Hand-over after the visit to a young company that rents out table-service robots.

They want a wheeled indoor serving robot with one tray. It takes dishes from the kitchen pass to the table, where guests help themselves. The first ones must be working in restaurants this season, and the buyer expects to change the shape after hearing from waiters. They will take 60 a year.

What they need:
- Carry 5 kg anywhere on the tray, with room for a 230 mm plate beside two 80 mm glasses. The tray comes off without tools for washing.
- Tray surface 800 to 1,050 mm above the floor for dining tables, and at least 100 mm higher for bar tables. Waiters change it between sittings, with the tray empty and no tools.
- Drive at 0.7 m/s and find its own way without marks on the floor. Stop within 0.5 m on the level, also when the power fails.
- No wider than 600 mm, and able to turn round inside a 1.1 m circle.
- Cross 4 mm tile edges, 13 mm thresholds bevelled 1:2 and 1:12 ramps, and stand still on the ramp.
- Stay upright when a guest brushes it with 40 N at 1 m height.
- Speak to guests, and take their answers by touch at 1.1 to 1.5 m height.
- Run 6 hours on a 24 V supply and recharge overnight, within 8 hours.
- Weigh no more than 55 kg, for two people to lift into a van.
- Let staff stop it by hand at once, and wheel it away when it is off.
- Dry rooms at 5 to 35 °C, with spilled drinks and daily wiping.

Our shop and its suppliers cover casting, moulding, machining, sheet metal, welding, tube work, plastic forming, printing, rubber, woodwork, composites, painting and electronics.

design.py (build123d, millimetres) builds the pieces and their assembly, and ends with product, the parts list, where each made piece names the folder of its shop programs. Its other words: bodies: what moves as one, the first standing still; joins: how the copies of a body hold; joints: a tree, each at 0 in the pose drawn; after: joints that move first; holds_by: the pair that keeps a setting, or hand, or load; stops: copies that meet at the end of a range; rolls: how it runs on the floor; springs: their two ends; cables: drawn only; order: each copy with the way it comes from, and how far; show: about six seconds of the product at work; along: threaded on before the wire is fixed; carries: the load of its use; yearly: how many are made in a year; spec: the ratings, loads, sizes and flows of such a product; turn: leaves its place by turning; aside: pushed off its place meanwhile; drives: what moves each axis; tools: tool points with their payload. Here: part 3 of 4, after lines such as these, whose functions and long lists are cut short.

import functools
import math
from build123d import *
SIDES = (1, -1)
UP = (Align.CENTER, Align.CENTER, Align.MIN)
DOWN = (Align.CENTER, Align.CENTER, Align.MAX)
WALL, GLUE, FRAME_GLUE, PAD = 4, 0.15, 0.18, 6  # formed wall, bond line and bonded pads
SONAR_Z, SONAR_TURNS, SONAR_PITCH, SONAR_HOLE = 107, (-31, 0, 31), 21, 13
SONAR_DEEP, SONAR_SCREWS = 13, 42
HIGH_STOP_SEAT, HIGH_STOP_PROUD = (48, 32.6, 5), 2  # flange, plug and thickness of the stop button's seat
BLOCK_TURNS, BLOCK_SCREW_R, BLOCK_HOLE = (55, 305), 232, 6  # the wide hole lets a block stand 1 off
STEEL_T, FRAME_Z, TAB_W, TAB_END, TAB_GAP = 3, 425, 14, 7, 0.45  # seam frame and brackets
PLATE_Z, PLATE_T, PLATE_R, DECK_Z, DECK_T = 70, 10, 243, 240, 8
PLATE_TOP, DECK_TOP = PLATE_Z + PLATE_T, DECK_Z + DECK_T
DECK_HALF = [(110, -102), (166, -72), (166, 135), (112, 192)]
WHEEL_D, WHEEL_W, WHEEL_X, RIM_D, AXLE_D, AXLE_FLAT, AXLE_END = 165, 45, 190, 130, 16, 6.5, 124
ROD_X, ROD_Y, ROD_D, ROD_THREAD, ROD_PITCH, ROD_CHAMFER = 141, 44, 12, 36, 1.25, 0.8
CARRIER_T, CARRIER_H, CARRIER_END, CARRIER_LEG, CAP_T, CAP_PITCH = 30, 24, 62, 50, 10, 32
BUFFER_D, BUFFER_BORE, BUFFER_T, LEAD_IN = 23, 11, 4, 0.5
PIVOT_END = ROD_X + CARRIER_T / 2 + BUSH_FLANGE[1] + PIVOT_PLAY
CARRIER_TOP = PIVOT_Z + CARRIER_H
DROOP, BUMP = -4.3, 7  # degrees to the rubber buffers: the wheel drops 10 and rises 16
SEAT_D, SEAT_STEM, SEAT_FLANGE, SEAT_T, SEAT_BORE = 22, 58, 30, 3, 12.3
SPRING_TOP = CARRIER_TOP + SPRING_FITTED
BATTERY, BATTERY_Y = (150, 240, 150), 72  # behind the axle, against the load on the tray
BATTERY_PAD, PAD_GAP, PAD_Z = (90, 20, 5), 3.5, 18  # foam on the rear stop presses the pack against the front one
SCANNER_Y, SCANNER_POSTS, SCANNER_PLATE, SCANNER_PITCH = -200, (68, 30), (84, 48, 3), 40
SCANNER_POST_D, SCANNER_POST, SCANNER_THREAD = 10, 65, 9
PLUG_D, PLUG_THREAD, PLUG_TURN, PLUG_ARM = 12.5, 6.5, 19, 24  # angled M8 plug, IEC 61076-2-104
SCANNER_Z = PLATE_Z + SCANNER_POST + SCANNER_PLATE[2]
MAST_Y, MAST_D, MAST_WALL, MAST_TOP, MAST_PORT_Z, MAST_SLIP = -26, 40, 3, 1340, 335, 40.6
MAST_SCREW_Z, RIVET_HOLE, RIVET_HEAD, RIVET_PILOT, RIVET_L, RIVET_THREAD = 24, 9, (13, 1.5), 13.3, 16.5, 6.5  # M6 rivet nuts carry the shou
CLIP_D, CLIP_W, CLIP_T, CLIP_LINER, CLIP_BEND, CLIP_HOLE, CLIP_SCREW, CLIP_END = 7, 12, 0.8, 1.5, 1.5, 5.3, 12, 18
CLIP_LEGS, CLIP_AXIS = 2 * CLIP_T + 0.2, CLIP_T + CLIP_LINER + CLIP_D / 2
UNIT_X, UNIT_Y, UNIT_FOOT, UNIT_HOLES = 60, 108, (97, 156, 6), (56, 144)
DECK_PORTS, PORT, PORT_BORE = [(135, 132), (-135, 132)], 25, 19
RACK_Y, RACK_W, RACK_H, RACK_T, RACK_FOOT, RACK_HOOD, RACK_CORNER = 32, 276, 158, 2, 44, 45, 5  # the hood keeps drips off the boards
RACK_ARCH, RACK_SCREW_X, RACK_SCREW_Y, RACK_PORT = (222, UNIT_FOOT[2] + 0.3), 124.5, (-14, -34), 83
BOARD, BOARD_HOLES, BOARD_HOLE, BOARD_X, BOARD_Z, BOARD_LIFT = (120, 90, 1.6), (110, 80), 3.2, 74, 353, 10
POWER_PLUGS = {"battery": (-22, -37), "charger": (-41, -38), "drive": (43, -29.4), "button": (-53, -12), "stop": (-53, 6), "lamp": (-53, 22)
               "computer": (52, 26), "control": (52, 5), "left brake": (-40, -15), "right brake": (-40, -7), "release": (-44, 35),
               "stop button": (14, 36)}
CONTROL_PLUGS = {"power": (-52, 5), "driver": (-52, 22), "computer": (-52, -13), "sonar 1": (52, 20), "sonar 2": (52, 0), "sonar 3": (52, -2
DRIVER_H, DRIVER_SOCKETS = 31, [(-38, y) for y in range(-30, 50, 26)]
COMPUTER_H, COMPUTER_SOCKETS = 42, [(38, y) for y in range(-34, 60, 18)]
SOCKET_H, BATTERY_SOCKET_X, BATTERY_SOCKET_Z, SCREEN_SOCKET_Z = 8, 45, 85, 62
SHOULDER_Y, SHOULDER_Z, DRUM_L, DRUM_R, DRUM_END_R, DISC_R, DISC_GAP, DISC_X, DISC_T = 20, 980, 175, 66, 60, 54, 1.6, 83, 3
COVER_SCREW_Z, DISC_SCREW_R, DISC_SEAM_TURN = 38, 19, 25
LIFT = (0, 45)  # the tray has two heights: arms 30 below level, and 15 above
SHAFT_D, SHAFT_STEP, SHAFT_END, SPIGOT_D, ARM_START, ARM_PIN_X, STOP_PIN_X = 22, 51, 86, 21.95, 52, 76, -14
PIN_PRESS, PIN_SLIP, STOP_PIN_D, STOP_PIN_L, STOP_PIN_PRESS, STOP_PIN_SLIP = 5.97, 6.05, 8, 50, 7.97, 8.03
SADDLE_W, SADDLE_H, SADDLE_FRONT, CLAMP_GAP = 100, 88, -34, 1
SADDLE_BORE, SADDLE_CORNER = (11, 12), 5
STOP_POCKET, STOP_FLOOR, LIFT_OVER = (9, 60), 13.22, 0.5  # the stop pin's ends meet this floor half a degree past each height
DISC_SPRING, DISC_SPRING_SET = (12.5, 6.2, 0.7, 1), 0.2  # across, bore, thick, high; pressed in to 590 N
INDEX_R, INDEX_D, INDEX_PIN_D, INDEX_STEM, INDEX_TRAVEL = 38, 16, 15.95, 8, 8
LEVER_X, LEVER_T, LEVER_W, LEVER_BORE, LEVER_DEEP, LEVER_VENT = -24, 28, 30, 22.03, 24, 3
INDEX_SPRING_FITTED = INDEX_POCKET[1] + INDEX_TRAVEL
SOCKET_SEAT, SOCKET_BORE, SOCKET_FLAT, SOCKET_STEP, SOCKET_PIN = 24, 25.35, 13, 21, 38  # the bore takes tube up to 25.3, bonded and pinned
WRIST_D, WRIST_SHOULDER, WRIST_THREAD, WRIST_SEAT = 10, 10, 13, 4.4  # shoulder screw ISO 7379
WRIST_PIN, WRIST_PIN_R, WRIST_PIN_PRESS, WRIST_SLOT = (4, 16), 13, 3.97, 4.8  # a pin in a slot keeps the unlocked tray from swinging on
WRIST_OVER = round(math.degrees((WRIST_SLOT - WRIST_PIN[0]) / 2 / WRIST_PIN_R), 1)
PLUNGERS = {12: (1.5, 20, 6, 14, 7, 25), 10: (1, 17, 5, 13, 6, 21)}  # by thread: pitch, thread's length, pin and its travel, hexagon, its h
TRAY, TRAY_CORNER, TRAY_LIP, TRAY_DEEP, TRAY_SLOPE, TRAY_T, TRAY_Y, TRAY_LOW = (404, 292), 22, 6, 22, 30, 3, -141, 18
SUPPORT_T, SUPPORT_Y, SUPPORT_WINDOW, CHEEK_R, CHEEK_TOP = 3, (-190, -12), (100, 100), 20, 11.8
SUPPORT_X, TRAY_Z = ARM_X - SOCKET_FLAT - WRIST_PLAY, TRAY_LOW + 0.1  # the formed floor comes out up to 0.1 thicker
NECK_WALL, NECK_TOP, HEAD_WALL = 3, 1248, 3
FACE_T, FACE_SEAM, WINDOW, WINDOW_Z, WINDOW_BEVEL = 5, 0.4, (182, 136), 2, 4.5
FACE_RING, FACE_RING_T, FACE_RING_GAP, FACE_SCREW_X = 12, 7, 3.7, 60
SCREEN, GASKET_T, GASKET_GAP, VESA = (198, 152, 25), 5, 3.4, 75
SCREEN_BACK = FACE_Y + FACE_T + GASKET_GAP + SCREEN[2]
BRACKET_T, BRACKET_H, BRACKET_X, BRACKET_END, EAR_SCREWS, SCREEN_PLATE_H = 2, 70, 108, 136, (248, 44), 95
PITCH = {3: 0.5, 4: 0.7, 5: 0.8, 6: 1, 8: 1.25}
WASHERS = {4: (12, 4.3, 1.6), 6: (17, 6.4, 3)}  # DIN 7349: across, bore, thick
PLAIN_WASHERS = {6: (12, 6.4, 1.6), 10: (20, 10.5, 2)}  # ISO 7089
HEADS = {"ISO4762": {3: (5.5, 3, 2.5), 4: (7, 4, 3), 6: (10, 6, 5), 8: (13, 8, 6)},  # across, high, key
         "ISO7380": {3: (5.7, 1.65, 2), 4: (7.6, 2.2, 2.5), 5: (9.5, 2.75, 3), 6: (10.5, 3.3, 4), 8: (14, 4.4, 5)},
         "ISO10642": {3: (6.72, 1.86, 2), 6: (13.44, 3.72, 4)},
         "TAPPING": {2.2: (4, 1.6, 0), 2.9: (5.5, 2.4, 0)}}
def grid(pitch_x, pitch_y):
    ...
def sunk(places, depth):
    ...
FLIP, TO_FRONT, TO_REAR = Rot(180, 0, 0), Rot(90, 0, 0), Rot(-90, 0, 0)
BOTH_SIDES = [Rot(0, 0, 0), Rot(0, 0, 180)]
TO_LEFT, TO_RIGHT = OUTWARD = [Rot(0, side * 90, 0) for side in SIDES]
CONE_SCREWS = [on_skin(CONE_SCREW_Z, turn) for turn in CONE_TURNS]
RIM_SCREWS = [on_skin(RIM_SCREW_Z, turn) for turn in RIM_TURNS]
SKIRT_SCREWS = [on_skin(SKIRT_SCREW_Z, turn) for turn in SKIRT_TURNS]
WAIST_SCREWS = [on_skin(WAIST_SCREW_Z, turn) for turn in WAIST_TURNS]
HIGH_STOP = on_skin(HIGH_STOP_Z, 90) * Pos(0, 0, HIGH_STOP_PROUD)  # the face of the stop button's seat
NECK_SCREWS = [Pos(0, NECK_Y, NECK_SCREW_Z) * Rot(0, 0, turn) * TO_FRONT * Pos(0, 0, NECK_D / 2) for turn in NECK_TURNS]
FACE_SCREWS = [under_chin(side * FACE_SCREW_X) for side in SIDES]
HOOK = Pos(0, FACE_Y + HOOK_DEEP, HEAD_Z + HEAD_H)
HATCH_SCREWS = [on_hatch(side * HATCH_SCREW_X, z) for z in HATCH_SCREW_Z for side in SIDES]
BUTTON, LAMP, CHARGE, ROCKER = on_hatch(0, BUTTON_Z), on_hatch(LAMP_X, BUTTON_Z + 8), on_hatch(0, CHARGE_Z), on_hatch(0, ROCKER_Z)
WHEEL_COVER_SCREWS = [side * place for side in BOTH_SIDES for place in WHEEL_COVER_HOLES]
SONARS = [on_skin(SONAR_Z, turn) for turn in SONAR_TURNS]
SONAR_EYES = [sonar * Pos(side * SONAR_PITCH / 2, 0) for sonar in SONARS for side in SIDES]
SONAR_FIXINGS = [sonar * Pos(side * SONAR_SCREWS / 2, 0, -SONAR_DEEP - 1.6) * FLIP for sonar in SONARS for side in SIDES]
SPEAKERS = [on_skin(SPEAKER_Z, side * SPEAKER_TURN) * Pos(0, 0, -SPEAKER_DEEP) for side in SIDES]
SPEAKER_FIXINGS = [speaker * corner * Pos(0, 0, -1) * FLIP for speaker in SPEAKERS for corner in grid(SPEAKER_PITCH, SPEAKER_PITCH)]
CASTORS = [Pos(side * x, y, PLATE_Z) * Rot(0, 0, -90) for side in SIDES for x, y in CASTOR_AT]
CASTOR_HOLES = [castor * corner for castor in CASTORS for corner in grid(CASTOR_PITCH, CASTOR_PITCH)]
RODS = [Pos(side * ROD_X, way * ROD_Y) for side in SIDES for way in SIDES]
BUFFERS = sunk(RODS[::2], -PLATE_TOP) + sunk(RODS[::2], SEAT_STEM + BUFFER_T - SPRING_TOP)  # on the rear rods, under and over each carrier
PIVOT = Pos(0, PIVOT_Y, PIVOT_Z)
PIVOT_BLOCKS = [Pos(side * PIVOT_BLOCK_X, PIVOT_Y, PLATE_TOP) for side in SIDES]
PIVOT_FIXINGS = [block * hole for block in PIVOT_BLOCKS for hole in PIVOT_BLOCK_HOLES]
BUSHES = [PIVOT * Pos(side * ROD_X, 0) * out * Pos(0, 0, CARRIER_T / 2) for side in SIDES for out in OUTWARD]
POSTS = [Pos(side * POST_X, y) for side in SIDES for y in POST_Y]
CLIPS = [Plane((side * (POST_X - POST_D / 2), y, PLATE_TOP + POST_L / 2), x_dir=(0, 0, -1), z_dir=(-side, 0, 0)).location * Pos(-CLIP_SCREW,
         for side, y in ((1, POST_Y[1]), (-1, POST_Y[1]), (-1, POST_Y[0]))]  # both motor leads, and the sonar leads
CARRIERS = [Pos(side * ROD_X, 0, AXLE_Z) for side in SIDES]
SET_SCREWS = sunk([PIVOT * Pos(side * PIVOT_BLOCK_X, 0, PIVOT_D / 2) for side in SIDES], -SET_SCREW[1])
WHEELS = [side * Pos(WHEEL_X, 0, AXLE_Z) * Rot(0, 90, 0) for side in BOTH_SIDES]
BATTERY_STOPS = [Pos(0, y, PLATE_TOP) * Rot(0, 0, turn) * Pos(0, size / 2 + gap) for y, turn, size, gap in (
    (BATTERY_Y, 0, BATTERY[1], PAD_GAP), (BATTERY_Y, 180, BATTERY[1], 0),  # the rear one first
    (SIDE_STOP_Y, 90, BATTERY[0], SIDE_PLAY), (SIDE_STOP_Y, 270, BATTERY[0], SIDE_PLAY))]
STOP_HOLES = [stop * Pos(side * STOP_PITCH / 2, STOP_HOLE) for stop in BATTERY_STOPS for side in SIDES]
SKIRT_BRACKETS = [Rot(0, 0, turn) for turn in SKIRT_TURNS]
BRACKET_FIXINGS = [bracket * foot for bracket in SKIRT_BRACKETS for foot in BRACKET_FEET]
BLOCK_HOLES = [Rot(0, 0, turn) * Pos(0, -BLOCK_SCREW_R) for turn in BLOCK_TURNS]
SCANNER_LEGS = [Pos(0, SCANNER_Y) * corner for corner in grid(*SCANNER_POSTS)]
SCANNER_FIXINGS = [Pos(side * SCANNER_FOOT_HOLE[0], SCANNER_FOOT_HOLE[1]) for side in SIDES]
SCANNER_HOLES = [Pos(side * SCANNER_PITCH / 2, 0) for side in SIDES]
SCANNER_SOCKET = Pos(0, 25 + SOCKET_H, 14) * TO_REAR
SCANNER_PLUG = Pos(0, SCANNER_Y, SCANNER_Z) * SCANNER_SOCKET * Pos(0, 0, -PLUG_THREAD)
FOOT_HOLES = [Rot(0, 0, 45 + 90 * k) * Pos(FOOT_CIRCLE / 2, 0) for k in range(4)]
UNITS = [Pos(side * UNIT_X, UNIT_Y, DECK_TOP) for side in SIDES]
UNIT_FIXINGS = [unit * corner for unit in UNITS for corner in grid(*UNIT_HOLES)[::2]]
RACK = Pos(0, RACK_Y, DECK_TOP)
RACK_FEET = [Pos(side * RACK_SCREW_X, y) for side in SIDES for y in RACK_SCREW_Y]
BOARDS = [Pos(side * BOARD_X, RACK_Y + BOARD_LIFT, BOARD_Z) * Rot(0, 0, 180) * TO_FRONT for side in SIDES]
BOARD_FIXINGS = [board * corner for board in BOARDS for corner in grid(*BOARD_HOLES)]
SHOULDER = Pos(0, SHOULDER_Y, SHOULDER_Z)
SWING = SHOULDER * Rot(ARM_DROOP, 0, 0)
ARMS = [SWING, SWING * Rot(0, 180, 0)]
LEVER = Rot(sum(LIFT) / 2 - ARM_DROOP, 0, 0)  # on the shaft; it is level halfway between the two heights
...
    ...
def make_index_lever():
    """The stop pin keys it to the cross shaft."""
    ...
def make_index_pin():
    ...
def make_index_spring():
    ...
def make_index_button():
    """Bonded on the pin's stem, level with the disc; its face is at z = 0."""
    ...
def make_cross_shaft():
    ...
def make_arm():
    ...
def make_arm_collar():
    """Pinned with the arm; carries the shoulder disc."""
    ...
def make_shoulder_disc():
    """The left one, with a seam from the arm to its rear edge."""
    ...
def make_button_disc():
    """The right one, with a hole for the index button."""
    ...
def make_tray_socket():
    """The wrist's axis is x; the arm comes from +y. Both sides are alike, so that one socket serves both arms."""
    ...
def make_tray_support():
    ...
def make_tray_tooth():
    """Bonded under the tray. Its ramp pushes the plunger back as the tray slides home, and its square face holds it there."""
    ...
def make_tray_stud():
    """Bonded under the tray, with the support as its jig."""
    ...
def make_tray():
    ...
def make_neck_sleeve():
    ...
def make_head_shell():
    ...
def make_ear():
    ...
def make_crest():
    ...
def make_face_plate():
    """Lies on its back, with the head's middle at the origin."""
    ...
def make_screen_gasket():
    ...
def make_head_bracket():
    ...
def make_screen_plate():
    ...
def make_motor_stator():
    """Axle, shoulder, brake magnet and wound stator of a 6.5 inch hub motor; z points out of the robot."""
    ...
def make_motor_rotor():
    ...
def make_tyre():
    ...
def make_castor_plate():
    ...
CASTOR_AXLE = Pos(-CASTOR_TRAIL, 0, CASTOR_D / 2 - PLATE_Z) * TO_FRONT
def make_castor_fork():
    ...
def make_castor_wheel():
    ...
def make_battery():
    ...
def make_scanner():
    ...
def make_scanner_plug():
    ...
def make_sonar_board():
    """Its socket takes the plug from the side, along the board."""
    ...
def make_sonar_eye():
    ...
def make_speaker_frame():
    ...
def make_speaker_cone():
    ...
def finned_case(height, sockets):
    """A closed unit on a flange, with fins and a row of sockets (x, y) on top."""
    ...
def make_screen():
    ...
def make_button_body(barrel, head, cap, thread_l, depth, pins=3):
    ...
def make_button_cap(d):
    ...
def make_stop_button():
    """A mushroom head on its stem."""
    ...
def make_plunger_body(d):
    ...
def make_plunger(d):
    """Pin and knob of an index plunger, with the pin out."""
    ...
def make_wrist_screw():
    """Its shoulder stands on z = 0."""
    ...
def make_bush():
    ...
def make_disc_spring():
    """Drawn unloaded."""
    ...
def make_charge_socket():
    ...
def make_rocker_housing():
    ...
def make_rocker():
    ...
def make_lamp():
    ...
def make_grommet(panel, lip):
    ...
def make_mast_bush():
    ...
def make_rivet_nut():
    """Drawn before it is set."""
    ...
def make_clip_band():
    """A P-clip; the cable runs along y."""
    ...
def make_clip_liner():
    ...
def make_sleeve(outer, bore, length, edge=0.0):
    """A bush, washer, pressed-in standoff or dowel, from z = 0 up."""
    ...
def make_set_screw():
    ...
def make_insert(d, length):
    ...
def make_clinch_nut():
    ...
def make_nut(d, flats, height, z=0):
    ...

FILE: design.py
@functools.cache
def make_screw(standard, d, length):
    across, high, key = HEADS[standard][d]
    top = 0 if standard == "ISO10642" else high
    with BuildPart() as screw:
        Cylinder(d / 2, length, align=DOWN)
        chamfer(screw.edges().sort_by(Axis.Z)[0], d / 10)
        if standard == "ISO10642":
            Cone(d / 2, across / 2, high, align=DOWN)
        else:
            Cylinder(across / 2, high, align=UP)
            fillet(screw.edges().sort_by(Axis.Z)[-1], high * (0.1 if standard == "ISO4762" else 0.75))
        with BuildSketch(Plane.XY.offset(top)):
            if key:
                RegularPolygon(key / 2, 6, major_radius=False)
            else:
                Rectangle(across / 2, across / 8)
                Rectangle(across / 8, across / 2)
        extrude(amount=-0.6 * high, mode=Mode.SUBTRACT)
    return screw.part


ROD_WASHERS = [rod * Pos(0, 0, PLATE_Z) * FLIP for rod in RODS] + sunk(RODS, -DECK_TOP)
PIVOT_WASHERS = [PIVOT * out * Pos(0, 0, PIVOT_END) for out in OUTWARD]
BLOCK_WASHERS = [hole * Pos(0, 0, PLATE_Z) * FLIP for hole in BLOCK_HOLES]

# Each use of a screw: standard, diameter, length, places. Those that go into metal get medium threadlocker, as do the wrist screws and set screws;
# the two stop screws, which come out at each change of battery, get none
SCREWS = {
    "Castor screw": ("ISO7380", 6, 10, [hole * Pos(0, 0, -2) * FLIP for hole in CASTOR_HOLES]),
    "Post screw": ("ISO4762", 6, 20, [place * Pos(0, 0, PLATE_Z) * FLIP for place in POSTS]),
    "Rod screw": ("ISO4762", 6, 16, sunk(ROD_WASHERS[:4], -WASHERS[6][2])),
    "Rod top screw": ("ISO4762", 6, 20, sunk(ROD_WASHERS[4:], -WASHERS[6][2])),
    "Axle screw": ("ISO4762", 6, 20, [carrier * Pos(0, side * CAP_PITCH / 2, -AXLE_FLAT - CAP_T) * FLIP for carrier in CARRIERS for side in SIDES]),
    "Pivot block screw": ("ISO4762", 6, 40, PIVOT_FIXINGS),
    "Pivot screw": ("ISO4762", 6, 16, sunk(PIVOT_WASHERS, -WASHERS[6][2])),
    "Bracket screw": ("ISO7380", 4, 10, sunk(STOP_HOLES[2:] + BRACKET_FIXINGS, -STEEL_T)),
    "Stop screw": ("ISO4762", 4, 10, sunk(STOP_HOLES[:2], -STEEL_T)),
    "Scanner screw": ("ISO4762", 3, 8, [Pos(0, SCANNER_Y, SCANNER_Z - SCANNER_PLATE[2]) * hole * FLIP for hole in SCANNER_HOLES]),
    "Scanner plate screw": ("ISO7380", 4, 10, sunk(SCANNER_LEGS, -SCANNER_Z)),
    "Scanner post screw": ("ISO7380", 4, 10, [leg * Pos(0, 0, PLATE_Z - STEEL_T) * FLIP for leg in SCANNER_LEGS]),
    "Scanner foot screw": ("ISO7380", 6, 10, [hole * Pos(0, 0, PLATE_Z - STEEL_T) * FLIP for hole in SCANNER_FIXINGS]),
    "Clip screw": ("ISO7380", 5, 10, [clip * Pos(CLIP_SCREW, 0, CLIP_LEGS) for clip in CLIPS]),
    "Mast bolt": ("ISO7380", 8, 16, [Pos(0, MAST_Y, DECK_Z) * hole * FLIP for hole in FOOT_HOLES]),
    "Deck screw": ("ISO10642", 6, 20, sunk(POSTS, -DECK_TOP)),
    "Rack screw": ("ISO7380", 4, 10, sunk([RACK * foot for foot in RACK_FEET], -RACK_T)),
    "Unit screw": ("ISO7380", 4, 12, sunk(UNIT_FIXINGS, -UNIT_FOOT[2])),
    "Board screw": ("ISO7380", 3, 6, sunk(BOARD_FIXINGS, -BOARD[2])),
    "Rim screw": ("ISO10642", 3, 8, RIM_SCREWS),
    "Sonar screw": ("TAPPING", 2.2, 6.5, SONAR_FIXINGS),
    "Speaker screw": ("TAPPING", 2.9, 9.5, SPEAKER_FIXINGS),
    "Skirt screw": ("ISO10642", 3, 8, SKIRT_SCREWS),
    "Block screw": ("ISO4762", 4, 16, sunk(BLOCK_WASHERS, -WASHERS[4][2])),
    "Cone screw": ("ISO10642", 3, 8, CONE_SCREWS),
    "Waist screw": ("ISO10642", 3, 8, WAIST_SCREWS),
    "Saddle screw": ("ISO4762", 6, 30, [SHOULDER * Pos(0, -CLAMP_GAP / 2 - SADDLE_BORE[1], side * MAST_SCREW_Z) * TO_REAR for side in SIDES]),
    "Disc screw": ("ISO7380", 3, 8, [arm * hole * Pos(0, 0, DISC_T) for arm in ARMS for hole in DISC_HOLES]),
    "Clamp screw": ("ISO4762", 6, 40, sunk(DISC_SPRINGS, -DISC_SPRING[3])),
    "Index cap screw": ("ISO4762", 6, 25, [CLAMPS[1] * hole for hole in INDEX_CAP_HOLES]),
    "Cover screw": ("ISO4762", 3, 12, [SHOULDER * Pos(0, 6 - CLAMP_GAP / 2, side * COVER_SCREW_Z) * TO_REAR for side in SIDES]),
    "Neck screw": ("ISO10642", 3, 8, NECK_SCREWS),
    "Head screw": ("ISO7380", 5, 8, sunk(MAST_HEAD_HOLES, -BRACKET_T)),
    "Cradle screw": ("ISO7380", 4, 8, sunk(CRADLE_HOLES, -BRACKET_T)),
    "Screen screw": ("ISO7380", 4, 8, [SCREEN_AT * corner * Pos(0, 0, -BRACKET_T) * FLIP for corner in grid(VESA, VESA)]),
    "Screen plate screw": ("ISO7380", 4, 8, SCREEN_EARS),
    "Hook screw": ("ISO4762", 3, 4, sunk([HOOK], FACE_RING_GAP)),
    "Face screw": ("ISO10642", 3, 8, FACE_SCREWS),
    "Panel screw": ("ISO10642", 3, 8, HATCH_SCREWS + WHEEL_COVER_SCREWS),
}
PANEL_INSERTS = sunk(HATCH_SCREWS, WALL + GLUE) + sunk(WHEEL_COVER_SCREWS, WALL + FRAME_GLUE)
WAIST_INSERTS, NECK_INSERTS = sunk(WAIST_SCREWS, WALL + 0.6), sunk(NECK_SCREWS, NECK_WALL + 0.3)
FACE_INSERTS = sunk([*FACE_SCREWS, HOOK], FACE_RING_GAP)


def each(places, piece):
    return [place * piece for place in places]


def screws(name):
    *size, places = SCREWS[name]
    return each(places, make_screw(*size))


if __name__ == "__main__":
    assembly = Compound(children=[
        Pos(0, 0, PLATE_Z) * make_base_plate(),  # Base plate-1
        *each(CASTORS, make_castor_plate()),  # Castor plate
        *each(CASTORS, make_castor_fork()),  # Castor fork
        *each(CASTORS, make_castor_wheel()),  # Castor wheel
        *each(sunk(RODS, -PLATE_TOP), make_guide_rod()),  # Guide rod
        *each(sunk(POSTS, -PLATE_TOP), make_post()),  # Post
        *each(CLIPS, make_clip_band()),  # Clip band
        *each(CLIPS, make_clip_liner()),  # Clip liner
        *each(BUFFERS, make_buffer()),  # Buffer
        *each(CARRIERS, make_carrier()),  # Carrier
        *each(BUSHES, make_bush()),  # Bush
        *each(PIVOT_BLOCKS, make_pivot_block()),  # Pivot block
        PIVOT * Pos(-PIVOT_END, 0) * TO_LEFT * make_pivot_shaft(),  # Pivot shaft-1
        *each(SET_SCREWS, make_set_screw()),  # Set screw
        *each(ROD_WASHERS + PIVOT_WASHERS, make_sleeve(*WASHERS[6])),  # Rod washer
        *each(BLOCK_WASHERS, make_sleeve(*WASHERS[4])),  # Block washer
        *each(sunk(CARRIERS, AXLE_FLAT + CAP_T), make_axle_cap()),  # Axle cap
        *each(WHEELS, make_motor_stator()),  # Motor stator
        *each(WHEELS, make_motor_rotor()),  # Motor rotor
        *each(WHEELS, make_tyre()),  # Tyre
        *each(sunk(RODS, -CARRIER_TOP), make_spring()),  # Spring
        *each(sunk(RODS, -SPRING_TOP), make_spring_seat()),  # Spring seat
        *each(sunk(RODS, -SPRING_TOP - SEAT_T) + sunk(RODS, -SPRING_TOP - SEAT_T - 6), make_nut(12, 18, 6)),  # Preload nut
        *each(BATTERY_STOPS, make_battery_stop()),  # Battery stop
        Pos(0, BATTERY_Y, PLATE_TOP) * make_battery(),  # Battery-1
        BATTERY_STOPS[0] * Pos(0, 0, PAD_Z) * TO_FRONT * make_battery_pad(),  # Battery pad-1
        *each(SKIRT_BRACKETS, make_skirt_bracket()),  # Skirt bracket
        Pos(0, 0, PLATE_Z - STEEL_T) * make_scanner_foot(),  # Scanner foot-1
        *each(sunk(SCANNER_LEGS, -PLATE_Z), make_scanner_post()),  # Scanner post
        Pos(0, SCANNER_Y, PLATE_Z + SCANNER_POST) * make_scanner_plate(),  # Scanner plate-1
        Pos(0, SCANNER_Y, SCANNER_Z) * make_scanner(),  # Laser scanner-1
        SCANNER_PLUG * make_scanner_plug(),  # Scanner plug-1
        Pos(0, 0, DECK_Z) * make_deck(),  # Deck-1
        *each([Pos(x, y, DECK_TOP) for x, y in DECK_PORTS], make_grommet(DECK_T, 1.5)),  # Deck grommet
        Pos(0, MAST_Y, DECK_TOP) * make_mast_foot(),  # Mast foot-1
        Location() * make_mast(),  # Mast-1
        *each(RIVET_NUTS, make_rivet_nut()),  # Rivet nut
        Pos(0, MAST_Y, MAST_TOP) * make_mast_bush(),  # Mast bush-1
        MAST_CABLE_PORT * make_grommet(10, 1.5),  # Mast grommet-1
        UNITS[0] * finned_case(DRIVER_H, DRIVER_SOCKETS),  # Wheel driver-1
        UNITS[1] * finned_case(COMPUTER_H, COMPUTER_SOCKETS),  # Computer-1
        RACK * make_board_rack(),  # Board rack-1
        RACK * Pos(0, 0, RACK_PORT) * TO_FRONT * make_grommet(RACK_T, 3),  # Rack grommet-1
        *each(sunk(BOARD_FIXINGS, BOARD_LIFT), make_sleeve(4.2, 3, BOARD_LIFT)),  # Standoff
        BOARDS[0] * make_power_board(),  # Power board-1
        BOARDS[1] * make_control_board(),  # Control board-1
        Location() * make_skirt(),  # Skirt-1
        Location() * make_seam_frame(),  # Seam frame-1
        Location() * make_slot_floor(),  # Slot floor-1
        Location() * make_slot_wall(),  # Slot wall-1
        Location() * make_slot_roof(),  # Slot roof-1
        Location() * make_hatch_rail(),  # Hatch rail-1
        Location() * make_hatch_sill(),  # Hatch sill-1
        *each(BOTH_SIDES, make_wheel_frame()),  # Wheel frame
        *each([Rot(0, 0, turn) for turn in BLOCK_TURNS], make_skirt_block()),  # Skirt block
        *each([Rot(0, 0, turn) for turn in SONAR_TURNS], make_sonar_holder()),  # Sonar holder
        *each(SONARS, make_sonar_board()),  # Sonar board
        *each(SONAR_EYES, make_sonar_eye()),  # Sonar transducer
        Location() * make_speaker_ring(1),  # Left speaker ring-1
        Location() * make_speaker_ring(-1),  # Right speaker ring-1
        *each(SPEAKERS, make_speaker_frame()),  # Speaker frame
        *each(SPEAKERS, make_speaker_cone()),  # Speaker cone
        *each(BOTH_SIDES, make_wheel_cover()),  # Wheel cover
        Location() * make_hatch(),  # Hatch-1
        BUTTON * Pos(0, 0, -0.05) * make_button_body(19, 22, 14.5, 16, 30),  # Power button body-1
        BUTTON * Pos(0, 0, -0.05) * make_button_cap(14.5),  # Power button-1
        BUTTON * Pos(0, 0, 1.63 - WALL) * make_nut(19.08, 22, 3, -5),  # Power button nut-1
        CHARGE * make_charge_socket(),  # Charging socket-1
        CHARGE * Pos(0, 0, -WALL - 3.25) * make_nut(16, 19, 3),  # Charging socket nut-1
        ROCKER * make_rocker_housing(),  # Stop switch housing-1
        ROCKER * make_rocker(),  # Stop switch rocker-1
        LAMP * Pos(0, 0, -8.2) * make_lamp(),  # Lamp-1
        Location() * make_body_cone(),  # Body cone-1
        Location() * make_waist_ring(),  # Waist ring-1
        HIGH_STOP * make_stop_seat(),  # Stop seat-1
        HIGH_STOP * make_button_body(22, 29, 14.5, 12, 38, 4),  # Stop button body-1
        HIGH_STOP * make_stop_button(),  # Stop button-1
        HIGH_STOP * make_nut(22.08, 27, 3, -HIGH_STOP_SEAT[2] - 3),  # Stop button nut-1
        Location() * make_shoulder_housing(),  # Shoulder housing-1
        RELEASE * make_button_body(16, 18, 12, 15, 26),  # Release button body-1
        RELEASE * make_button_cap(12),  # Release button-1
        RELEASE * Pos(0, 0, 2 - WALL) * make_nut(16.08, 18, 3, -5),  # Release button nut-1
        Location() * make_shoulder_cover(),  # Shoulder cover-1
        SHOULDER * make_shoulder_block(),  # Shoulder block-1
        CLAMPS[0] * make_shoulder_clamp(),  # Shoulder clamp-1
        *each(CLAMP_WASHERS, make_sleeve(*PLAIN_WASHERS[6])),  # Clamp washer
        *each(DISC_SPRINGS, make_disc_spring()),  # Disc spring
        CLAMPS[1] * make_index_cap(),  # Index cap-1
        SWING * LEVER * make_index_lever(),  # Index lever-1
        INDEX * make_index_pin(),  # Index pin-1
        INDEX_SPRING * make_index_spring(),  # Index spring-1
        INDEX * Pos(-DISC_X - DISC_T, 0) * TO_LEFT * make_index_button(),  # Index button-1
        SWING * make_cross_shaft(),  # Cross shaft-1
        SWING * STOP_PIN * Pos(0, 0, -STOP_PIN_L / 2) * make_sleeve(STOP_PIN_D, 0, STOP_PIN_L, 0.6),  # Stop pin-1
        *each(ARMS, make_arm()),  # Arm
        *each(ARMS, make_arm_collar()),  # Arm collar
        *each([arm * Pos(ARM_PIN_X, 0, -22.5) for arm in ARMS], make_sleeve(6, 0, 45, 0.6)),  # Arm pin
        ARMS[0] * make_shoulder_disc(),  # Shoulder disc-1
        ARMS[1] * make_button_disc(),  # Button disc-1
        *each(SOCKETS, make_tray_socket()),  # Tray socket
        *each([socket * Pos(0, SOCKET_PIN, -16) for socket in SOCKETS], make_sleeve(6, 0, 32, 0.6)),  # Socket pin
        *each(LOCKS, make_plunger_body(12)),  # Wrist lock body
        *each(LOCKS, make_plunger(12)),  # Wrist lock plunger
        *each(WRIST_SCREWS, make_wrist_screw()),  # Wrist screw
        *each(WRIST_WASHERS, make_sleeve(*PLAIN_WASHERS[10])),  # Wrist washer
        *each(WRIST_PINS, make_sleeve(WRIST_PIN[0], 0, WRIST_PIN[1], 0.4)),  # Wrist pin
        WRIST * CATCH * make_plunger_body(10),  # Tray catch body-1
        WRIST * CATCH * make_plunger(10),  # Tray catch plunger-1
        WRIST * CATCH * Pos(0, 0, -SUPPORT_T) * FLIP * make_nut(10, 16, 5),  # Tray catch nut-1
        WRIST * TOOTH_AT * make_tray_tooth(),  # Tray tooth-1
        WRIST * make_tray_support(),  # Tray support-1
        WRIST * Pos(0, TRAY_Y, TRAY_Z) * make_tray(),  # Tray-1
        *each([WRIST * stud for stud in STUDS], make_tray_stud()),  # Tray stud
        Location() * make_neck_sleeve(),  # Neck sleeve-1
        Location() * make_head_shell(),  # Head shell-1
        *each([Location(), HEAD * Rot(0, 180, 0) * HEAD.inverse()], make_ear()),  # Ear
        Location() * make_crest(),  # Crest-1
        Location() * make_head_cradle(),  # Head cradle-1
        Location() * make_head_bracket(),  # Head bracket-1

        *each([ear * Pos(0, 0, -2 * BRACKET_T) * FLIP for ear in SCREEN_EARS], make_clinch_nut()),  # Clinch nut
        HEAD * Pos(0, SCREEN_BACK) * TO_FRONT * make_screen_plate(),  # Screen plate-1
        SCREEN_AT * make_screen(),  # Screen-1
        FACE * Pos(0, WINDOW_Z, -FACE_T - GASKET_T) * make_screen_gasket(),  # Screen gasket-1
        FACE * make_face_plate(),  # Face plate-1
        *each(PANEL_INSERTS + WAIST_INSERTS + NECK_INSERTS + FACE_INSERTS, make_insert(3, 4)),  # Insert M3
        *each([hole * Pos(0, 0, PLATE_TOP) * FLIP for hole in BLOCK_HOLES] + CRADLE_HOLES, make_insert(4, 6)),  # Insert M4
        *screws("Castor screw"),  # Castor screw
        *screws("Post screw"),  # Post screw
        *screws("Rod screw"),  # Rod screw
        *screws("Rod top screw"),  # Rod top screw
        *screws("Axle screw"),  # Axle screw
        *screws("Pivot block screw"),  # Pivot block screw
        *screws("Pivot screw"),  # Pivot screw
        *screws("Bracket screw"),  # Bracket screw
        *screws("Stop screw"),  # Stop screw
        *screws("Scanner screw"),  # Scanner screw
        *screws("Scanner plate screw"),  # Scanner plate screw
        *screws("Scanner post screw"),  # Scanner post screw
        *screws("Scanner foot screw"),  # Scanner foot screw
        *screws("Clip screw"),  # Clip screw
        *screws("Mast bolt"),  # Mast bolt
        *screws("Deck screw"),  # Deck screw
        *screws("Rack screw"),  # Rack screw
        *screws("Unit screw"),  # Unit screw
        *screws("Board screw"),  # Board screw
        *screws("Rim screw"),  # Rim screw
        *screws("Sonar screw"),  # Sonar screw
        *screws("Speaker screw"),  # Speaker screw
        *screws("Skirt screw"),  # Skirt screw
        *screws("Block screw"),  # Block screw
        *screws("Cone screw"),  # Cone screw
        *screws("Waist screw"),  # Waist screw
        *screws("Saddle screw"),  # Saddle screw
        *screws("Disc screw"),  # Disc screw
        *screws("Clamp screw"),  # Clamp screw
        *screws("Cover screw"),  # Cover screw
        *screws("Index cap screw"),  # Index cap screw
        *screws("Neck screw"),  # Neck screw
        *screws("Head screw"),  # Head screw
        *screws("Cradle screw"),  # Cradle screw
        *screws("Screen screw"),  # Screen screw
        *screws("Screen plate screw"),  # Screen plate screw
        *screws("Hook screw"),  # Hook screw
        *screws("Face screw"),  # Face screw
        *screws("Panel screw"),  # Panel screw
    ])


# ---------------------------------------------------------------- the product

def made(name, material, finish):
    return {name: {"folder": name.lower().replace(" ", "_"), "material": material, "finish": finish}}


def bought(name, sold_as, material, finish, grams, **more):
    return {name: {"bought": sold_as, "material": material, "finish": finish, "grams": grams, **more}}


def thread(d, place, depth, male=False, pitch=None):
    """A thread that runs down a place's z."""
    return {"male": male, "d": d, "pitch": pitch or PITCH[d], "from": at(place), "to": at(place * Pos(0, 0, -depth))}


def plunger(name, sold_as, d, grams):
    """The fixed and the moving part of an index plunger."""
    pitch, length, *_ = PLUNGERS[d]
    return {**bought(f"{name} body", sold_as, "zinc steel", "zinc steel", grams, threads=[thread(d, Pos(0, 0, -1), length - 1, True, pitch)]),
            **bought(f"{name} plunger", sold_as, "steel pin, blackened, with a pa6 knob", "black", grams)}


def at(place):
    return [round(v, 3) for v in place.position]


def way(place, x, y, z):
    return [round(v, 5) for v in (place * Pos(x, y, z)).position - place.position]


def copies(name, *numbers):
    """Named copies: the first so many, or those from one number to another."""
    return [f"{name}-{k}" for k in range(numbers[0] if numbers[1:] else 1, numbers[-1] + 1)]


def put(names, direction, travel):
    return {"put": names if isinstance(names, list) else [names], "from": list(direction), "travel": travel}


def along(name, places, travel, first=1):
    """Copies that go in one by one, each down its place's z."""
    return [put(f"{name}-{k}", way(place, 0, 0, 1), travel) for k, place in enumerate(places, first)]


def drive_in(name, first=1, last=None, room=2):
    """The steps that put in these screws; parallel ones share a step."""
    *_, length, places = SCREWS[name]
    steps = {}
    for k, place in list(enumerate(places, 1))[first - 1:last]:
        steps.setdefault(tuple(way(place, 0, 0, 1)), []).append(f"{name}-{k}")
    return [put(names, direction, length + room) for direction, names in steps.items()]


def group(name, steps, direction, travel):
    return [{"group": name, "steps": steps}, put("@" + name, direction, travel)]


def cable(d, *corners, finish="black rubber", ends_on="chassis"):
    """Straight runs between corners, bent at three and a half diameters."""
    corners = [c.position if isinstance(c, Location) else Vector(c) for c in corners]
    runs = [(b - a).normalized() for a, b in zip(corners, corners[1:])]
    points = [(corners[0], runs[0])]
    for corner, before, after in zip(corners[1:], runs, runs[1:]):
        back = 3.5 * d * math.tan(math.radians(before.get_angle(after)) / 2)
        points += [(corner - before * back, before), (corner + after * back, after)]
    points.append((corners[-1], runs[-1]))
    through = [["chassis", [round(v, 2) for v in point], [round(v, 4) for v in run]] for point, run in points]
    for point in through[-2:]:
        point[0] = ends_on
    return {"d": d, "finish": finish, "through": through}


def out_of(place, length):
    """A lead's end and its first corner, straight out of a socket."""
    return [place, place * Pos(0, 0, length)]


def into(place, length):
    return out_of(place, length)[::-1]


ABOVE, BELOW, FRONT, REAR, LEFT, RIGHT = (0, 0, 1), (0, 0, -1), (0, -1, 0), (0, 1, 0), (1, 0, 0), (-1, 0, 0)
HANDS = ("left", "right")
AL, AL_SHEET, STEEL, WHITE = "aluminium 6061-T6", "aluminium 5052-H32", "mild steel S235", "white paint"
CASTOR = "swivel castor, top plate 60 x 60, 50 x 20 rubber, 40 kg"
HUB_MOTOR = "6.5 inch brushless hub motor 24 V 150 W, 5 N m, with 2.5 N m spring-applied brake 24 V 8 W, solid tyre, bearings, Hall sensors and 1024-line encoder"
CLIP = "P-clip 7 mm, band 12 wide, rubber-lined steel, M5"
SONAR = "ultrasonic range module 40 kHz, 5 V 15 mA"
SPEAKER = "3 inch voice speaker on a square flange, 8 ohm, 10 W"
PUSH_BUTTON = "panel push button 19 mm, latching, flush, 5 A"
CHARGE_SOCKET = "panel charging socket M16, 3 poles, 30 V 7 A, with dust cap"
ROCKER_SWITCH = "rocker switch 31 x 25 for a 4 mm panel, 2-pole, 16 A"
RELEASE_BUTTON = "panel push button 16 mm, momentary, flush, 3 A"
STOP_BUTTON = "emergency stop button 22 mm, red 40 mm mushroom head, latching, turn to release, 2 break contacts, 24 V DC 3 A"
WRIST_LOCK = "index plunger M12x1.5, pin 6, travel 6, with rest position"
TRAY_CATCH = "index plunger M10x1, pin 5, travel 5, no rest position"

SHOULDER_RANGE, WRIST_RANGE = ([LIFT[0] - over, LIFT[1] + over] for over in (LIFT_OVER, WRIST_OVER))
LOCK_TRAVEL, CATCH_TRAVEL = PLUNGERS[12][2], PLUNGERS[10][2]
LOCKED, UNLOCKED = ({f"{hand} lock": pulled for hand in HANDS} for pulled in (0, LOCK_TRAVEL))

POWER = {name: BOARDS[0] * Pos(x, y, BOARD[2] + SOCKET_H) for name, (x, y) in POWER_PLUGS.items()}
CONTROL = {name: BOARDS[1] * Pos(x, y, BOARD[2] + SOCKET_H) for name, (x, y) in CONTROL_PLUGS.items()}
DRIVER = [UNITS[0] * Pos(x, y, DRIVER_H + SOCKET_H) for x, y in DRIVER_SOCKETS]
COMPUTER = [UNITS[1] * Pos(x, y, COMPUTER_H + SOCKET_H) for x, y in COMPUTER_SOCKETS]
PACK = Pos(BATTERY_SOCKET_X, BATTERY_Y + BATTERY[1] / 2 + SOCKET_H, PLATE_TOP + BATTERY_SOCKET_Z) * TO_REAR
AXLE_ENDS = [wheel * Pos(0, 0, AXLE_END - WHEEL_X) * FLIP for wheel in WHEELS]
PORT_Z, DECK_REAR = DECK_TOP + RACK_PORT, DECK_HALF[-1][1]
PORT_X, PORT_Y = DECK_PORTS[0]
LEAD_X, _, LEAD_Z = (CLIPS[0] * Pos(0, 0, CLIP_AXIS)).position
BUNDLE = [(CLIPS[2] * Pos(0, 0, CLIP_AXIS) * Rot(0, angle, 0) * Pos(1.8, 0)).position for angle in (120, 240, 0)]
UNDER = 2 * CLIP_SCREW  # the sonars' leads run so far under the right motor's
SONAR_ROUTES = [((-115, -140, 150), (-150, -155, 125), 32), ((-92, -150, 145), 60), ((-80, -128, 160), (-50, -126, 122), (72, -126, 122), 55)]  # corners, and the run out of the plug
RELEASE_LEAD_X = MAST_D / 2 + 3


def drive_unit(k):
    """Carrier, bushes and hub motor of one side, k = 1 or 2."""
    return group(f"{HANDS[k - 1]} drive", [
        {"put": [f"Carrier-{k}"]}, put(f"Bush-{2 * k - 1}", LEFT, 15), put(f"Bush-{2 * k}", RIGHT, 15),
        put([f"Motor stator-{k}", f"Motor rotor-{k}", f"Tyre-{k}"], BELOW, 160), put(f"Axle cap-{k}", BELOW, 20),
        *drive_in("Axle screw", 2 * k - 1, 2 * k)], ABOVE, 260)


product = {
    "name": "Restaurant serving robot",
    "yearly": 60,
    "pieces": {
        **made("Base plate", STEEL, "zinc steel"), **made("Deck", AL, "aluminium"), **made("Post", AL, "aluminium"),
        **made("Guide rod", "free-cutting steel 11SMnPb30", "blackened steel"), **made("Buffer", "rubber", "black rubber"),
        **made("Carrier", AL, "aluminium"), **made("Axle cap", STEEL, "zinc steel"), **made("Pivot block", AL, "aluminium"),
        **made("Pivot shaft", "stainless steel 303", "stainless steel"),
        **made("Spring", "spring steel", "zinc steel"), **made("Spring seat", "acetal (POM)", "black plastic"),
        **made("Battery stop", "galvanised steel DX51D", "zinc steel"), **made("Skirt bracket", "galvanised steel DX51D", "zinc steel"),
        **made("Scanner foot", "galvanised steel DX51D", "zinc steel"), **made("Scanner post", AL, "aluminium"), **made("Scanner plate", AL_SHEET, "aluminium"),
        **made("Mast foot", STEEL, "black paint"), **made("Mast", STEEL, "black paint"), **made("Battery pad", "foam", "black foam"),
        **made("Board rack", "galvanised steel DX51D", "zinc steel"), **made("Power board", "FR4", "green"), **made("Control board", "FR4", "green"),
        **made("Skirt", "ABS", WHITE), **made("Body cone", "ABS", WHITE), **made("Hatch", "ABS", WHITE), **made("Wheel cover", "resin", WHITE),
        **made("Slot floor", "ABS", WHITE), **made("Slot wall", "ABS", "white plastic"), **made("Slot roof", "ABS", "white plastic"),
        **made("Seam frame", "galvanised steel DX51D", "zinc steel"),
        **made("Hatch rail", "PA12", "white plastic"), **made("Hatch sill", "PA12", "white plastic"), **made("Wheel frame", "PA12", "white plastic"),
        **made("Skirt block", "PA12", "white plastic"), **made("Sonar holder", "PA12", "white plastic"), **made("Waist ring", "PA12", "white plastic"),
        **made("Stop seat", "PA12", "yellow paint"),
        **made("Left speaker ring", "PA12", "white plastic"), **made("Right speaker ring", "PA12", "white plastic"),
        **made("Shoulder housing", "resin", WHITE), **made("Shoulder cover", "resin", WHITE), **made("Shoulder disc", "ABS", WHITE),
        **made("Shoulder block", AL, "aluminium"), **made("Shoulder clamp", AL, "aluminium"), **made("Cross shaft", "steel C45", "blackened steel"),
        **made("Index cap", AL, "aluminium"), **made("Index lever", AL, "aluminium"), **made("Index pin", "steel C45", "blackened steel"),
        **made("Index spring", "spring steel", "zinc steel"), **made("Index button", "ABS", "white plastic"), **made("Button disc", "ABS", WHITE),
        **made("Arm", "stainless steel 304", "stainless steel"), **made("Arm collar", AL, "aluminium"), **made("Tray socket", AL, WHITE),
        **made("Tray support", AL_SHEET, WHITE), **made("Tray", "ABS", "white plastic"), **made("Tray stud", "ABS", "white plastic"),
        **made("Tray tooth", "ABS", "white plastic"),
        **made("Neck sleeve", "ABS", WHITE), **made("Head shell", "ABS", WHITE), **made("Face plate", "ABS", WHITE),
        **made("Ear", "resin", WHITE), **made("Crest", "resin", WHITE), **made("Head cradle", "PA12", "white plastic"),
        **made("Head bracket", AL_SHEET, "aluminium"), **made("Screen plate", AL_SHEET, "aluminium"), **made("Screen gasket", "foam", "black foam"),
        **bought("Castor plate", CASTOR, "zinc steel", "zinc steel", 86), **bought("Castor fork", CASTOR, "zinc steel", "zinc steel", 93),
        **bought("Castor wheel", CASTOR, "rubber", "grey", 33),
        **bought("Motor stator", HUB_MOTOR, "steel", "steel", 1950), **bought("Motor rotor", HUB_MOTOR, "aluminium", "black paint", 1100),
        **bought("Tyre", HUB_MOTOR, "rubber", "black rubber", 400),
        **bought("Bush", "flanged plain bush 12 x 14 x 12, flange 20, plastic", "filled pa6 with solid lubricant", "dark grey plastic", 0.94),
        **bought("Disc spring", "disc spring DIN 2093 A, 12.5 x 6.2 x 0.7, 660 N", "spring steel 51CrV4", "blackened steel", 0.51, flexible=True),
        **bought("Wrist screw", "shoulder screw 10 x 10, M8, ISO 7379, 12.9", "alloy steel", "blackened steel", 20.4,
                 threads=[thread(8, Pos(0, 0, -2.8), WRIST_THREAD - 2.8, True)]),
        **plunger("Wrist lock", WRIST_LOCK, 12, 16), **plunger("Tray catch", TRAY_CATCH, 10, 10),
        **bought("Battery", "LiFePO4 battery 24 V 30 Ah with protection board and thermistor, 30 A", "ABS", "blue plastic", 6500),
        **bought("Rod washer", "heavy washer DIN 7349 M6, 17 x 3, zinc steel", "mild steel", "zinc steel", 4.6),
        **bought("Block washer", "heavy washer DIN 7349 M4, 12 x 1.6, zinc steel", "mild steel", "zinc steel", 1.2),
        **bought("Rivet nut", "blind rivet nut M6, flat head, sheet 3-5.5, steel", "zinc steel", "zinc steel", 4.7,
                 threads=[thread(6, Pos(0, 0, RIVET_THREAD - RIVET_L), RIVET_THREAD)]),
        **bought("Mast bush", "push-in cable bush for tube 40 x 3, bore 26", "LDPE", "black plastic", 5),
        **bought("Clip band", CLIP, "zinc steel", "zinc steel", 4.7), **bought("Clip liner", CLIP, "rubber", "black rubber", 0.8),
        **bought("Laser scanner", "2D laser scanner, 270 degrees, 10 m, 12 V 2 W", "PC", "black plastic", 130,
                 threads=[*[thread(3, hole * FLIP, 7) for hole in SCANNER_HOLES], thread(8, SCANNER_SOCKET, PLUG_THREAD + LEAD_IN, False, 1)]),
        **bought("Scanner plug", "circular cable plug M8 A, 4 pins, angled, 30 V, 3 A", "pa66", "black plastic", 6, threads=[thread(8, FLIP, PLUG_THREAD, True, 1)]),
        **bought("Wheel driver", "two-channel hub motor servo driver 24 V, 15 A a channel, CAN", "aluminium", "black paint", 450),
        **bought("Computer", "fanless navigation computer 12 V 18 W with Wi-Fi, inertial sensor and 2 x 10 W audio amplifier", "aluminium", "aluminium", 800),
        **bought("Screen", "9 inch 4:3 touch monitor 12 V 6 W, USB-C, VESA 75", "ABS", "black plastic", 650,
                 threads=[thread(4, corner * FLIP, 8) for corner in grid(VESA, VESA)]),
        **bought("Deck grommet", "rubber grommet 25 x 19 for an 8 mm plate", "rubber", "black rubber", 4),
        **bought("Mast grommet", "rubber grommet 25 x 19 for a 10 mm panel", "rubber", "black rubber", 4),
        **bought("Rack grommet", "rubber grommet for a 25 mm hole, 25 x 19, 2 mm panel", "rubber", "black rubber", 3),
        **bought("Sonar board", SONAR, "FR4", "blue", 4), **bought("Sonar transducer", SONAR, "aluminium", "black paint", 2),
        **bought("Speaker frame", SPEAKER, "zinc steel", "zinc steel", 175), **bought("Speaker cone", SPEAKER, "paper", "black paper", 3, flexible=True),
        **bought("Power button body", PUSH_BUTTON, "stainless steel 304", "stainless steel", 21.6, threads=[thread(19, Pos(), 16, True, 1)]),
        **bought("Power button", PUSH_BUTTON, "stainless steel 304", "stainless steel", 3.6),
        **bought("Power button nut", PUSH_BUTTON, "nickel brass", "nickel", 4.2, threads=[thread(19, Pos(0, 0, -2), 3, False, 1)]),
        **bought("Release button body", RELEASE_BUTTON, "stainless steel 304", "stainless steel", 13.7, threads=[thread(16, Pos(), 15, True, 1)]),
        **bought("Release button", RELEASE_BUTTON, "stainless steel 304", "stainless steel", 2.3),
        **bought("Release button nut", RELEASE_BUTTON, "nickel brass", "nickel", 2.4, threads=[thread(16, Pos(0, 0, -2), 3, False, 1)]),
        **bought("Stop button body", STOP_BUTTON, "pa66", "black plastic", 24, threads=[thread(22, Pos(), 12, True, 1)]),
        **bought("Stop button", STOP_BUTTON, "pa66", "red plastic", 12),
        **bought("Stop button nut", STOP_BUTTON, "pa66", "black plastic", 0.9, threads=[thread(22, Pos(0, 0, -HIGH_STOP_SEAT[2]), 3, False, 1)]),
        **bought("Charging socket", CHARGE_SOCKET, "pa66", "white plastic", 12, threads=[thread(16, Pos(), 14, True, 1)]),
        **bought("Charging socket nut", CHARGE_SOCKET, "nickel brass", "nickel", 3, threads=[thread(16, Pos(0, 0, 3), 3, False, 1)]),
        **bought("Stop switch housing", ROCKER_SWITCH, "pa66", "black plastic", 10.9), **bought("Stop switch rocker", ROCKER_SWITCH, "pa66", "black plastic", 3.6),
        "Lamp": {"bought": "LED 5", "finish": "dark green plastic"},
        "Preload nut": {"bought": "ISO4035 M12x1.25"}, "Standoff": {"bought": "STANDOFF M3x10"}, "Clinch nut": {"bought": "CLINCH M4"},
        **bought("Stop pin", "hardened dowel pin 8 m6 x 50, steel, ISO 8734", "hardened steel, 60 HRC", "ground steel", 19.7),
        "Arm pin": {"bought": "ISO2338 6x45"}, "Socket pin": {"bought": "ISO2338 6x32"}, "Wrist pin": {"bought": "ISO2338 4x16"},
        "Set screw": {"bought": "ISO4026 M5x10"}, "Clamp washer": {"bought": "ISO7089 M6"}, "Wrist washer": {"bought": "ISO7089 M10"},
        "Tray catch nut": {"bought": "ISO4035 M10x1"},
        "Insert M3": {"bought": "INSERT M3x4"}, "Insert M4": {"bought": "INSERT M4x6"},
        **{name: {"bought": f"{standard} {'' if standard == 'TAPPING' else 'M'}{d}x{length}"} for name, (standard, d, length, _) in SCREWS.items()},
    },
    "bodies": {
        "chassis": ["Base plate-1"],
        **{f"{hand} carrier": [f"Carrier-{k}", f"Axle cap-{k}", f"Motor stator-{k}", *copies("Axle screw", 2 * k - 1, 2 * k),
                               *copies("Bush", 2 * k - 1, 2 * k)] for k, hand in enumerate(HANDS, 1)},
        **{f"{hand} wheel": [f"Motor rotor-{k}", f"Tyre-{k}"] for k, hand in enumerate(HANDS, 1)},
        **{f"castor fork {k}": [f"Castor fork-{k}"] for k in range(1, 5)},
        **{f"castor wheel {k}": [f"Castor wheel-{k}"] for k in range(1, 5)},
        "arms": ["Cross shaft-1", "Stop pin-1", "Index lever-1", "Index spring-1", "Shoulder disc-1", "Button disc-1", *copies("Disc screw", 4),
                 *[copy for name in ("Arm", "Arm collar", "Arm pin", "Tray socket", "Socket pin", "Wrist screw", "Wrist washer", "Wrist pin", "Wrist lock body")
                   for copy in copies(name, 2)]],
        "shoulder lock": ["Index pin-1", "Index button-1"],
        **{f"{hand} lock": [f"Wrist lock plunger-{k}"] for k, hand in enumerate(HANDS, 1)},
        "tray": ["Tray support-1", "Tray-1", *copies("Tray stud", 4), "Tray tooth-1", "Tray catch body-1", "Tray catch nut-1"],
        "tray catch": ["Tray catch plunger-1"],
        "release button": ["Release button-1"],
        "power button": ["Power button-1"],
        "stop rocker": ["Stop switch rocker-1"],
        "stop button": ["Stop button-1"],
    },
    "joins": [
        *[[f"Bush-{k}", f"Carrier-{(k + 1) // 2}", "press"] for k in range(1, 5)],
        ["Battery-1", "Base plate-1", "rests"], ["Battery pad-1", "Battery stop-1", "glue"],
        *[[grommet, "Deck-1", "snap"] for grommet in copies("Deck grommet", 2)],
        *[[standoff, "Board rack-1", "press"] for standoff in copies("Standoff", 8)],
        *[[nut, "Head bracket-1", "press"] for nut in copies("Clinch nut", 4)],
        ["Rack grommet-1", "Board rack-1", "snap"], ["Mast grommet-1", "Mast-1", "snap"], ["Mast bush-1", "Mast-1", "press"],
        *[[nut, "Mast-1", "crimp"] for nut in copies("Rivet nut", 2)],
        *[[f"Buffer-{k}", f"Guide rod-{rod}", "press"] for k, rod in enumerate((1, 3, 1, 3), 1)],
        ["Mast-1", "Mast foot-1", "weld"],
        *[[piece, "Skirt-1", "glue"] for piece in ("Slot floor-1", "Slot roof-1", "Hatch rail-1", "Left speaker ring-1", "Right speaker ring-1", "Hatch sill-1",
                                                   *copies("Wheel frame", 2), *copies("Skirt block", 2), *copies("Sonar holder", 3))],
        ["Slot wall-1", "Slot floor-1", "glue"], ["Slot wall-1", "Slot roof-1", "glue"], ["Waist ring-1", "Body cone-1", "glue"],
        ["Stop seat-1", "Body cone-1", "glue"],
        *[[piece, "Head shell-1", "glue"] for piece in ("Ear-1", "Ear-2", "Crest-1", "Head cradle-1")],
        ["Screen gasket-1", "Face plate-1", "glue"], ["Lamp-1", "Hatch-1", "glue"],
        ["Tray-1", "Tray support-1", "rests"], *[[piece, "Tray-1", "glue"] for piece in (*copies("Tray stud", 4), "Tray tooth-1")],
        ["Index button-1", "Index pin-1", "glue"],
        *[[f"Arm-{k}", f"Tray socket-{k}", "glue"] for k in (1, 2)],
        ["Stop switch housing-1", "Hatch-1", "snap"],
        *[[pin, "Cross shaft-1", "press"] for pin in ("Stop pin-1", "Arm pin-1", "Arm pin-2")],
        *[[f"{pin}-{k}", f"Tray socket-{k}", "press"] for pin in ("Socket pin", "Wrist pin") for k in (1, 2)],
        *[[f"Insert M3-{k}", host, "glue" if host == "Shoulder housing-1" else "press"] for k, host in enumerate(
            2 * ["Hatch sill-1"] + 2 * ["Hatch rail-1"] + 2 * ["Wheel frame-1"] + 2 * ["Wheel frame-2"]
            + 4 * ["Waist ring-1"] + 3 * ["Shoulder housing-1"] + 3 * ["Face plate-1"], 1)],
        *[[f"Insert M4-{k}", host, "press"] for k, host in enumerate(copies("Skirt block", 2) + 4 * ["Head cradle-1"], 1)],
    ],
    "joints": [
        *[{"name": f"{hand} suspension", "type": "hinge", "on": "chassis", "moves": f"{hand} carrier", "at": at(PIVOT * Pos(side * ROD_X, 0)),
           "axis": LEFT, "range": [DROOP, BUMP]} for side, hand in zip(SIDES, HANDS)],
        *[{"name": f"{hand} wheel", "type": "hinge", "on": f"{hand} carrier", "moves": f"{hand} wheel", "at": at(wheel), "axis": LEFT} for hand, wheel in zip(HANDS, WHEELS)],
        *[{"name": f"castor swivel {k}", "type": "hinge", "on": "chassis", "moves": f"castor fork {k}", "at": at(castor), "axis": ABOVE} for k, castor in enumerate(CASTORS, 1)],
        *[{"name": f"castor wheel {k}", "type": "hinge", "on": f"castor fork {k}", "moves": f"castor wheel {k}", "at": at(castor * CASTOR_AXLE), "axis": LEFT}
          for k, castor in enumerate(CASTORS, 1)],
        # The empty tray's height is set by hand, without tools: pull both wrist knobs into their rest, hold the button in the right disc, swing the
        # tray until the index pin drops into its other seat, and let the knobs spring back. Pins hold both heights by shape; the left clamp's
        # disc springs only add enough friction to keep the unlocked arms from falling. Both wrist plungers hold; one is named
        {"name": "shoulder", "type": "hinge", "on": "chassis", "moves": "arms", "at": at(SHOULDER), "axis": RIGHT, "range": SHOULDER_RANGE,
         "after": {"shoulder lock": INDEX_TRAVEL}, "holds_by": ["Index pin-1", "Index cap-1"]},
        {"name": "shoulder lock", "type": "slide", "on": "arms", "moves": "shoulder lock", "at": at(INDEX * Pos(LEVER_X, 0)), "axis": LEFT, "range": [0, INDEX_TRAVEL]},
        *[{"name": f"{hand} lock", "type": "slide", "on": "arms", "moves": f"{hand} lock", "at": at(lock), "axis": way(lock, 0, 0, 1), "range": [0, LOCK_TRAVEL]}
          for hand, lock in zip(HANDS, LOCKS)],
        {"name": "wrist", "type": "hinge", "on": "arms", "moves": "tray", "at": at(WRIST), "axis": LEFT, "range": WRIST_RANGE,
         "after": UNLOCKED, "holds_by": ["Wrist lock plunger-1", "Tray support-1"]},
        {"name": "tray catch", "type": "slide", "on": "tray", "moves": "tray catch", "at": at(WRIST * CATCH), "axis": RIGHT, "range": [0, CATCH_TRAVEL]},
        {"name": "release button", "type": "slide", "on": "chassis", "moves": "release button", "at": at(RELEASE * Pos(0, 0, 2)), "axis": way(RELEASE, 0, 0, -1), "range": [0, 2.5]},
        {"name": "power button", "type": "slide", "on": "chassis", "moves": "power button", "at": at(BUTTON * Pos(0, 0, 2)), "axis": way(BUTTON, 0, 0, -1), "range": [0, 2.5]},
        {"name": "stop button", "type": "slide", "on": "chassis", "moves": "stop button", "at": at(HIGH_STOP * Pos(0, 0, 2)), "axis": way(HIGH_STOP, 0, 0, -1), "range": [0, 2.5]},
        {"name": "stop rocker", "type": "hinge", "on": "chassis", "moves": "stop rocker", "at": at(ROCKER * Pos(0, 0, 1.1)), "axis": way(ROCKER, 0, 1, 0), "range": [0, 16]},
    ],
    "stops": [
        *[{"joint": f"{hand} suspension", "at": end, "between": [f"Carrier-{k}", f"Buffer-{buffer}"]}
          for k, hand in enumerate(HANDS, 1) for end, buffer in ((DROOP, k), (BUMP, k + 2))],
        *[{"joint": "shoulder", "at": end, "between": ["Stop pin-1", "Shoulder block-1"]} for end in SHOULDER_RANGE],
        *[{"joint": "shoulder lock", "at": end, "between": ["Index pin-1", stop]} for end, stop in ((0, "Index cap-1"), (INDEX_TRAVEL, "Index lever-1"))],
        *[{"joint": "wrist", "at": end, "between": ["Wrist pin-1", "Tray support-1"]} for end in WRIST_RANGE],
    ],
    "springs": [
        *[{"copy": f"Spring-{k + 1}", "from": [f"{HANDS[k // 2]} carrier", at(rod * Pos(0, 0, CARRIER_TOP))], "to": ["chassis", at(rod * Pos(0, 0, SPRING_TOP))]}
          for k, rod in enumerate(RODS)],
        {"copy": "Index spring-1", "from": ["arms", at(INDEX_SPRING)], "to": ["shoulder lock", at(INDEX_SPRING * Pos(0, 0, INDEX_SPRING_FITTED))]},
    ],
    "drives": [{"joint": f"{hand} wheel", "by": [f"Motor stator-{k}", f"Motor rotor-{k}"], "rated": 5, "peak": 12, "speed": 486, "brake": True}  # 0.7 m/s, direct drive
               for k, hand in enumerate(HANDS, 1)],
    "tools": [{"on": "Tray-1", "at": at(WRIST * Pos(0, TRAY_Y, TRAY_Z + TRAY_T)), "payload_kg": 5}],
    "rolls": {"along": FRONT, "wheels": [[f"{hand} wheel", f"Tyre-{k}"] for k, hand in enumerate(HANDS, 1)]
              + [[f"castor wheel {k}", f"Castor wheel-{k}"] for k in range(1, 5)]},
    # Rails:
    #   24 V, 15 A peak    battery, 15 A fuse, relays K1 and K2 in series, wheel driver: both motors
    #   24 V, 3.2 A        battery, 5 A fuse, power button: lamp, both converters; through one pole of the stop switch and one of the stop button K1's coil,
    #                      through the other pole of each the coils of K2, K3 and K4 and, by K4's make contact, both brakes (0.7 A)
    #   24 V, 0.7 A        battery, 2 A fuse, release button, K4's break contact: both brakes, even when the robot is off or stopped
    #   12 V, 4 A peak     5 A converter on the power board: computer 18 W, which feeds screen 6 W, laser scanner 2 W and loudspeakers 21 W
    #   5 V, 0.3 A         converter on the power board: control board (3.3 V of its own) and three ultrasonic modules
    #   29.2 V, 5 A        charging socket, 7.5 A fuse, battery. The charger's plug grounds the third pole, which holds all relays open
    # Each motor's phases, Hall sensors and encoder reach their channel of the wheel driver in one cable through the hollow axle; its brake's pair
    # leaves that cable at the driver's plug and goes on to the power board.
    # The control board commands the driver by CAN, reads the ultrasonic modules and talks to the computer. It closes K1, then K3, which charges
    # the driver through 10 ohm and a slow 0.5 A fuse, then K2 and with it K4, which lifts the brakes. Before that it closes K1 and K3 each alone
    # and reads the driver's supply, to find a welded contact.
    # The stop switch and the stop button, in series, each drop all relays and the brakes' supply at once, whatever the board does and with any one contact welded; the computer stays on.
    # Without power the brakes close: they stop the loaded robot at 1.1 m/s2 and hold it on 1:12 (61 N against 44). To wheel it away, staff hold
    # the left arm at the drum and keep the button under it pressed. The robot parks with a tenth of its charge left, four hours for the brakes.
    # The screen's lead is one USB-C cable for power, video and touch. Its plugs, 12.4 x 6.5, pass the grommets; a spare loop lies in the head.
    # The hatch's four leads hang in loops, so that it comes off far enough to unplug them. Only the sonars' plugs are alike, and the brakes'.
    # The sonars' leads leave sideways and pass outside the scanner's way down. The scanner's lead has a loop under the deck, so it is plugged outside.
    "cables": [
        cable(7, *out_of(PACK, 25), PACK * Pos(0, -32, 25), (55, 178, POWER["battery"].position.Z), *into(POWER["battery"], 56), finish="red rubber"),
        cable(4, *out_of(POWER["charger"], 24), (80, 108, 298), (-50, DECK_REAR - 4, 308), (-70, 205, 250), (-70, 205, 145), (-35, 200, 145), (-35, 198, 224),
              *into(CHARGE * Pos(0, 0, -19) * FLIP, 22), finish="red rubber"),
        cable(5.5, *out_of(POWER["drive"], 20), *into(DRIVER[1], 37), finish="red rubber"),
        cable(7, *out_of(DRIVER[3], 42), (PORT_X, PORT_Y, 329), (PORT_X, PORT_Y, 215), (LEAD_X, 165, LEAD_Z), (LEAD_X, 0, LEAD_Z),
              *into(AXLE_ENDS[0], AXLE_END - LEAD_X), ends_on="left carrier"),
        cable(7, *out_of(DRIVER[2], 48), (4 - PORT_X, PORT_Y, 335), (4 - PORT_X, PORT_Y, 215), (-LEAD_X, 165, LEAD_Z), (-LEAD_X, 0, LEAD_Z),
              *into(AXLE_ENDS[1], AXLE_END - LEAD_X), ends_on="right carrier"),
        cable(4, *out_of(POWER["computer"], 50), *into(COMPUTER[4], 55)),
        cable(4, *out_of(POWER["control"], 16), *into(CONTROL["power"], 16), finish="grey rubber"),
        cable(3, *out_of(CONTROL["driver"], 26), *into(DRIVER[0], 60), finish="grey rubber"),
        cable(3, *out_of(CONTROL["computer"], 22), COMPUTER[0], finish="grey rubber"),
        *[cable(3, *out_of(CONTROL[f"sonar {k + 1}"], 30), (-PORT_X - 5, PORT_Y + 4 - 4 * k, 300), (-PORT_X - 5, PORT_Y + 4 - 4 * k, 220),
                (lead.X, 175 - 5 * k, lead.Z - UNDER),
                *[lead + (aside, y - lead.Y, -low) for aside, y, low in ((0, 70, UNDER), (14, 35, UNDER), (14, -20, UNDER), (0, -60, 0), (0, -96, 0))], *route,
                *into(sonar * Pos(-6, 0, -SONAR_DEEP - 5.2) * TO_RIGHT, length), finish="grey rubber")
          for k, (sonar, lead, (*route, length)) in enumerate(zip(SONARS, BUNDLE, SONAR_ROUTES))],
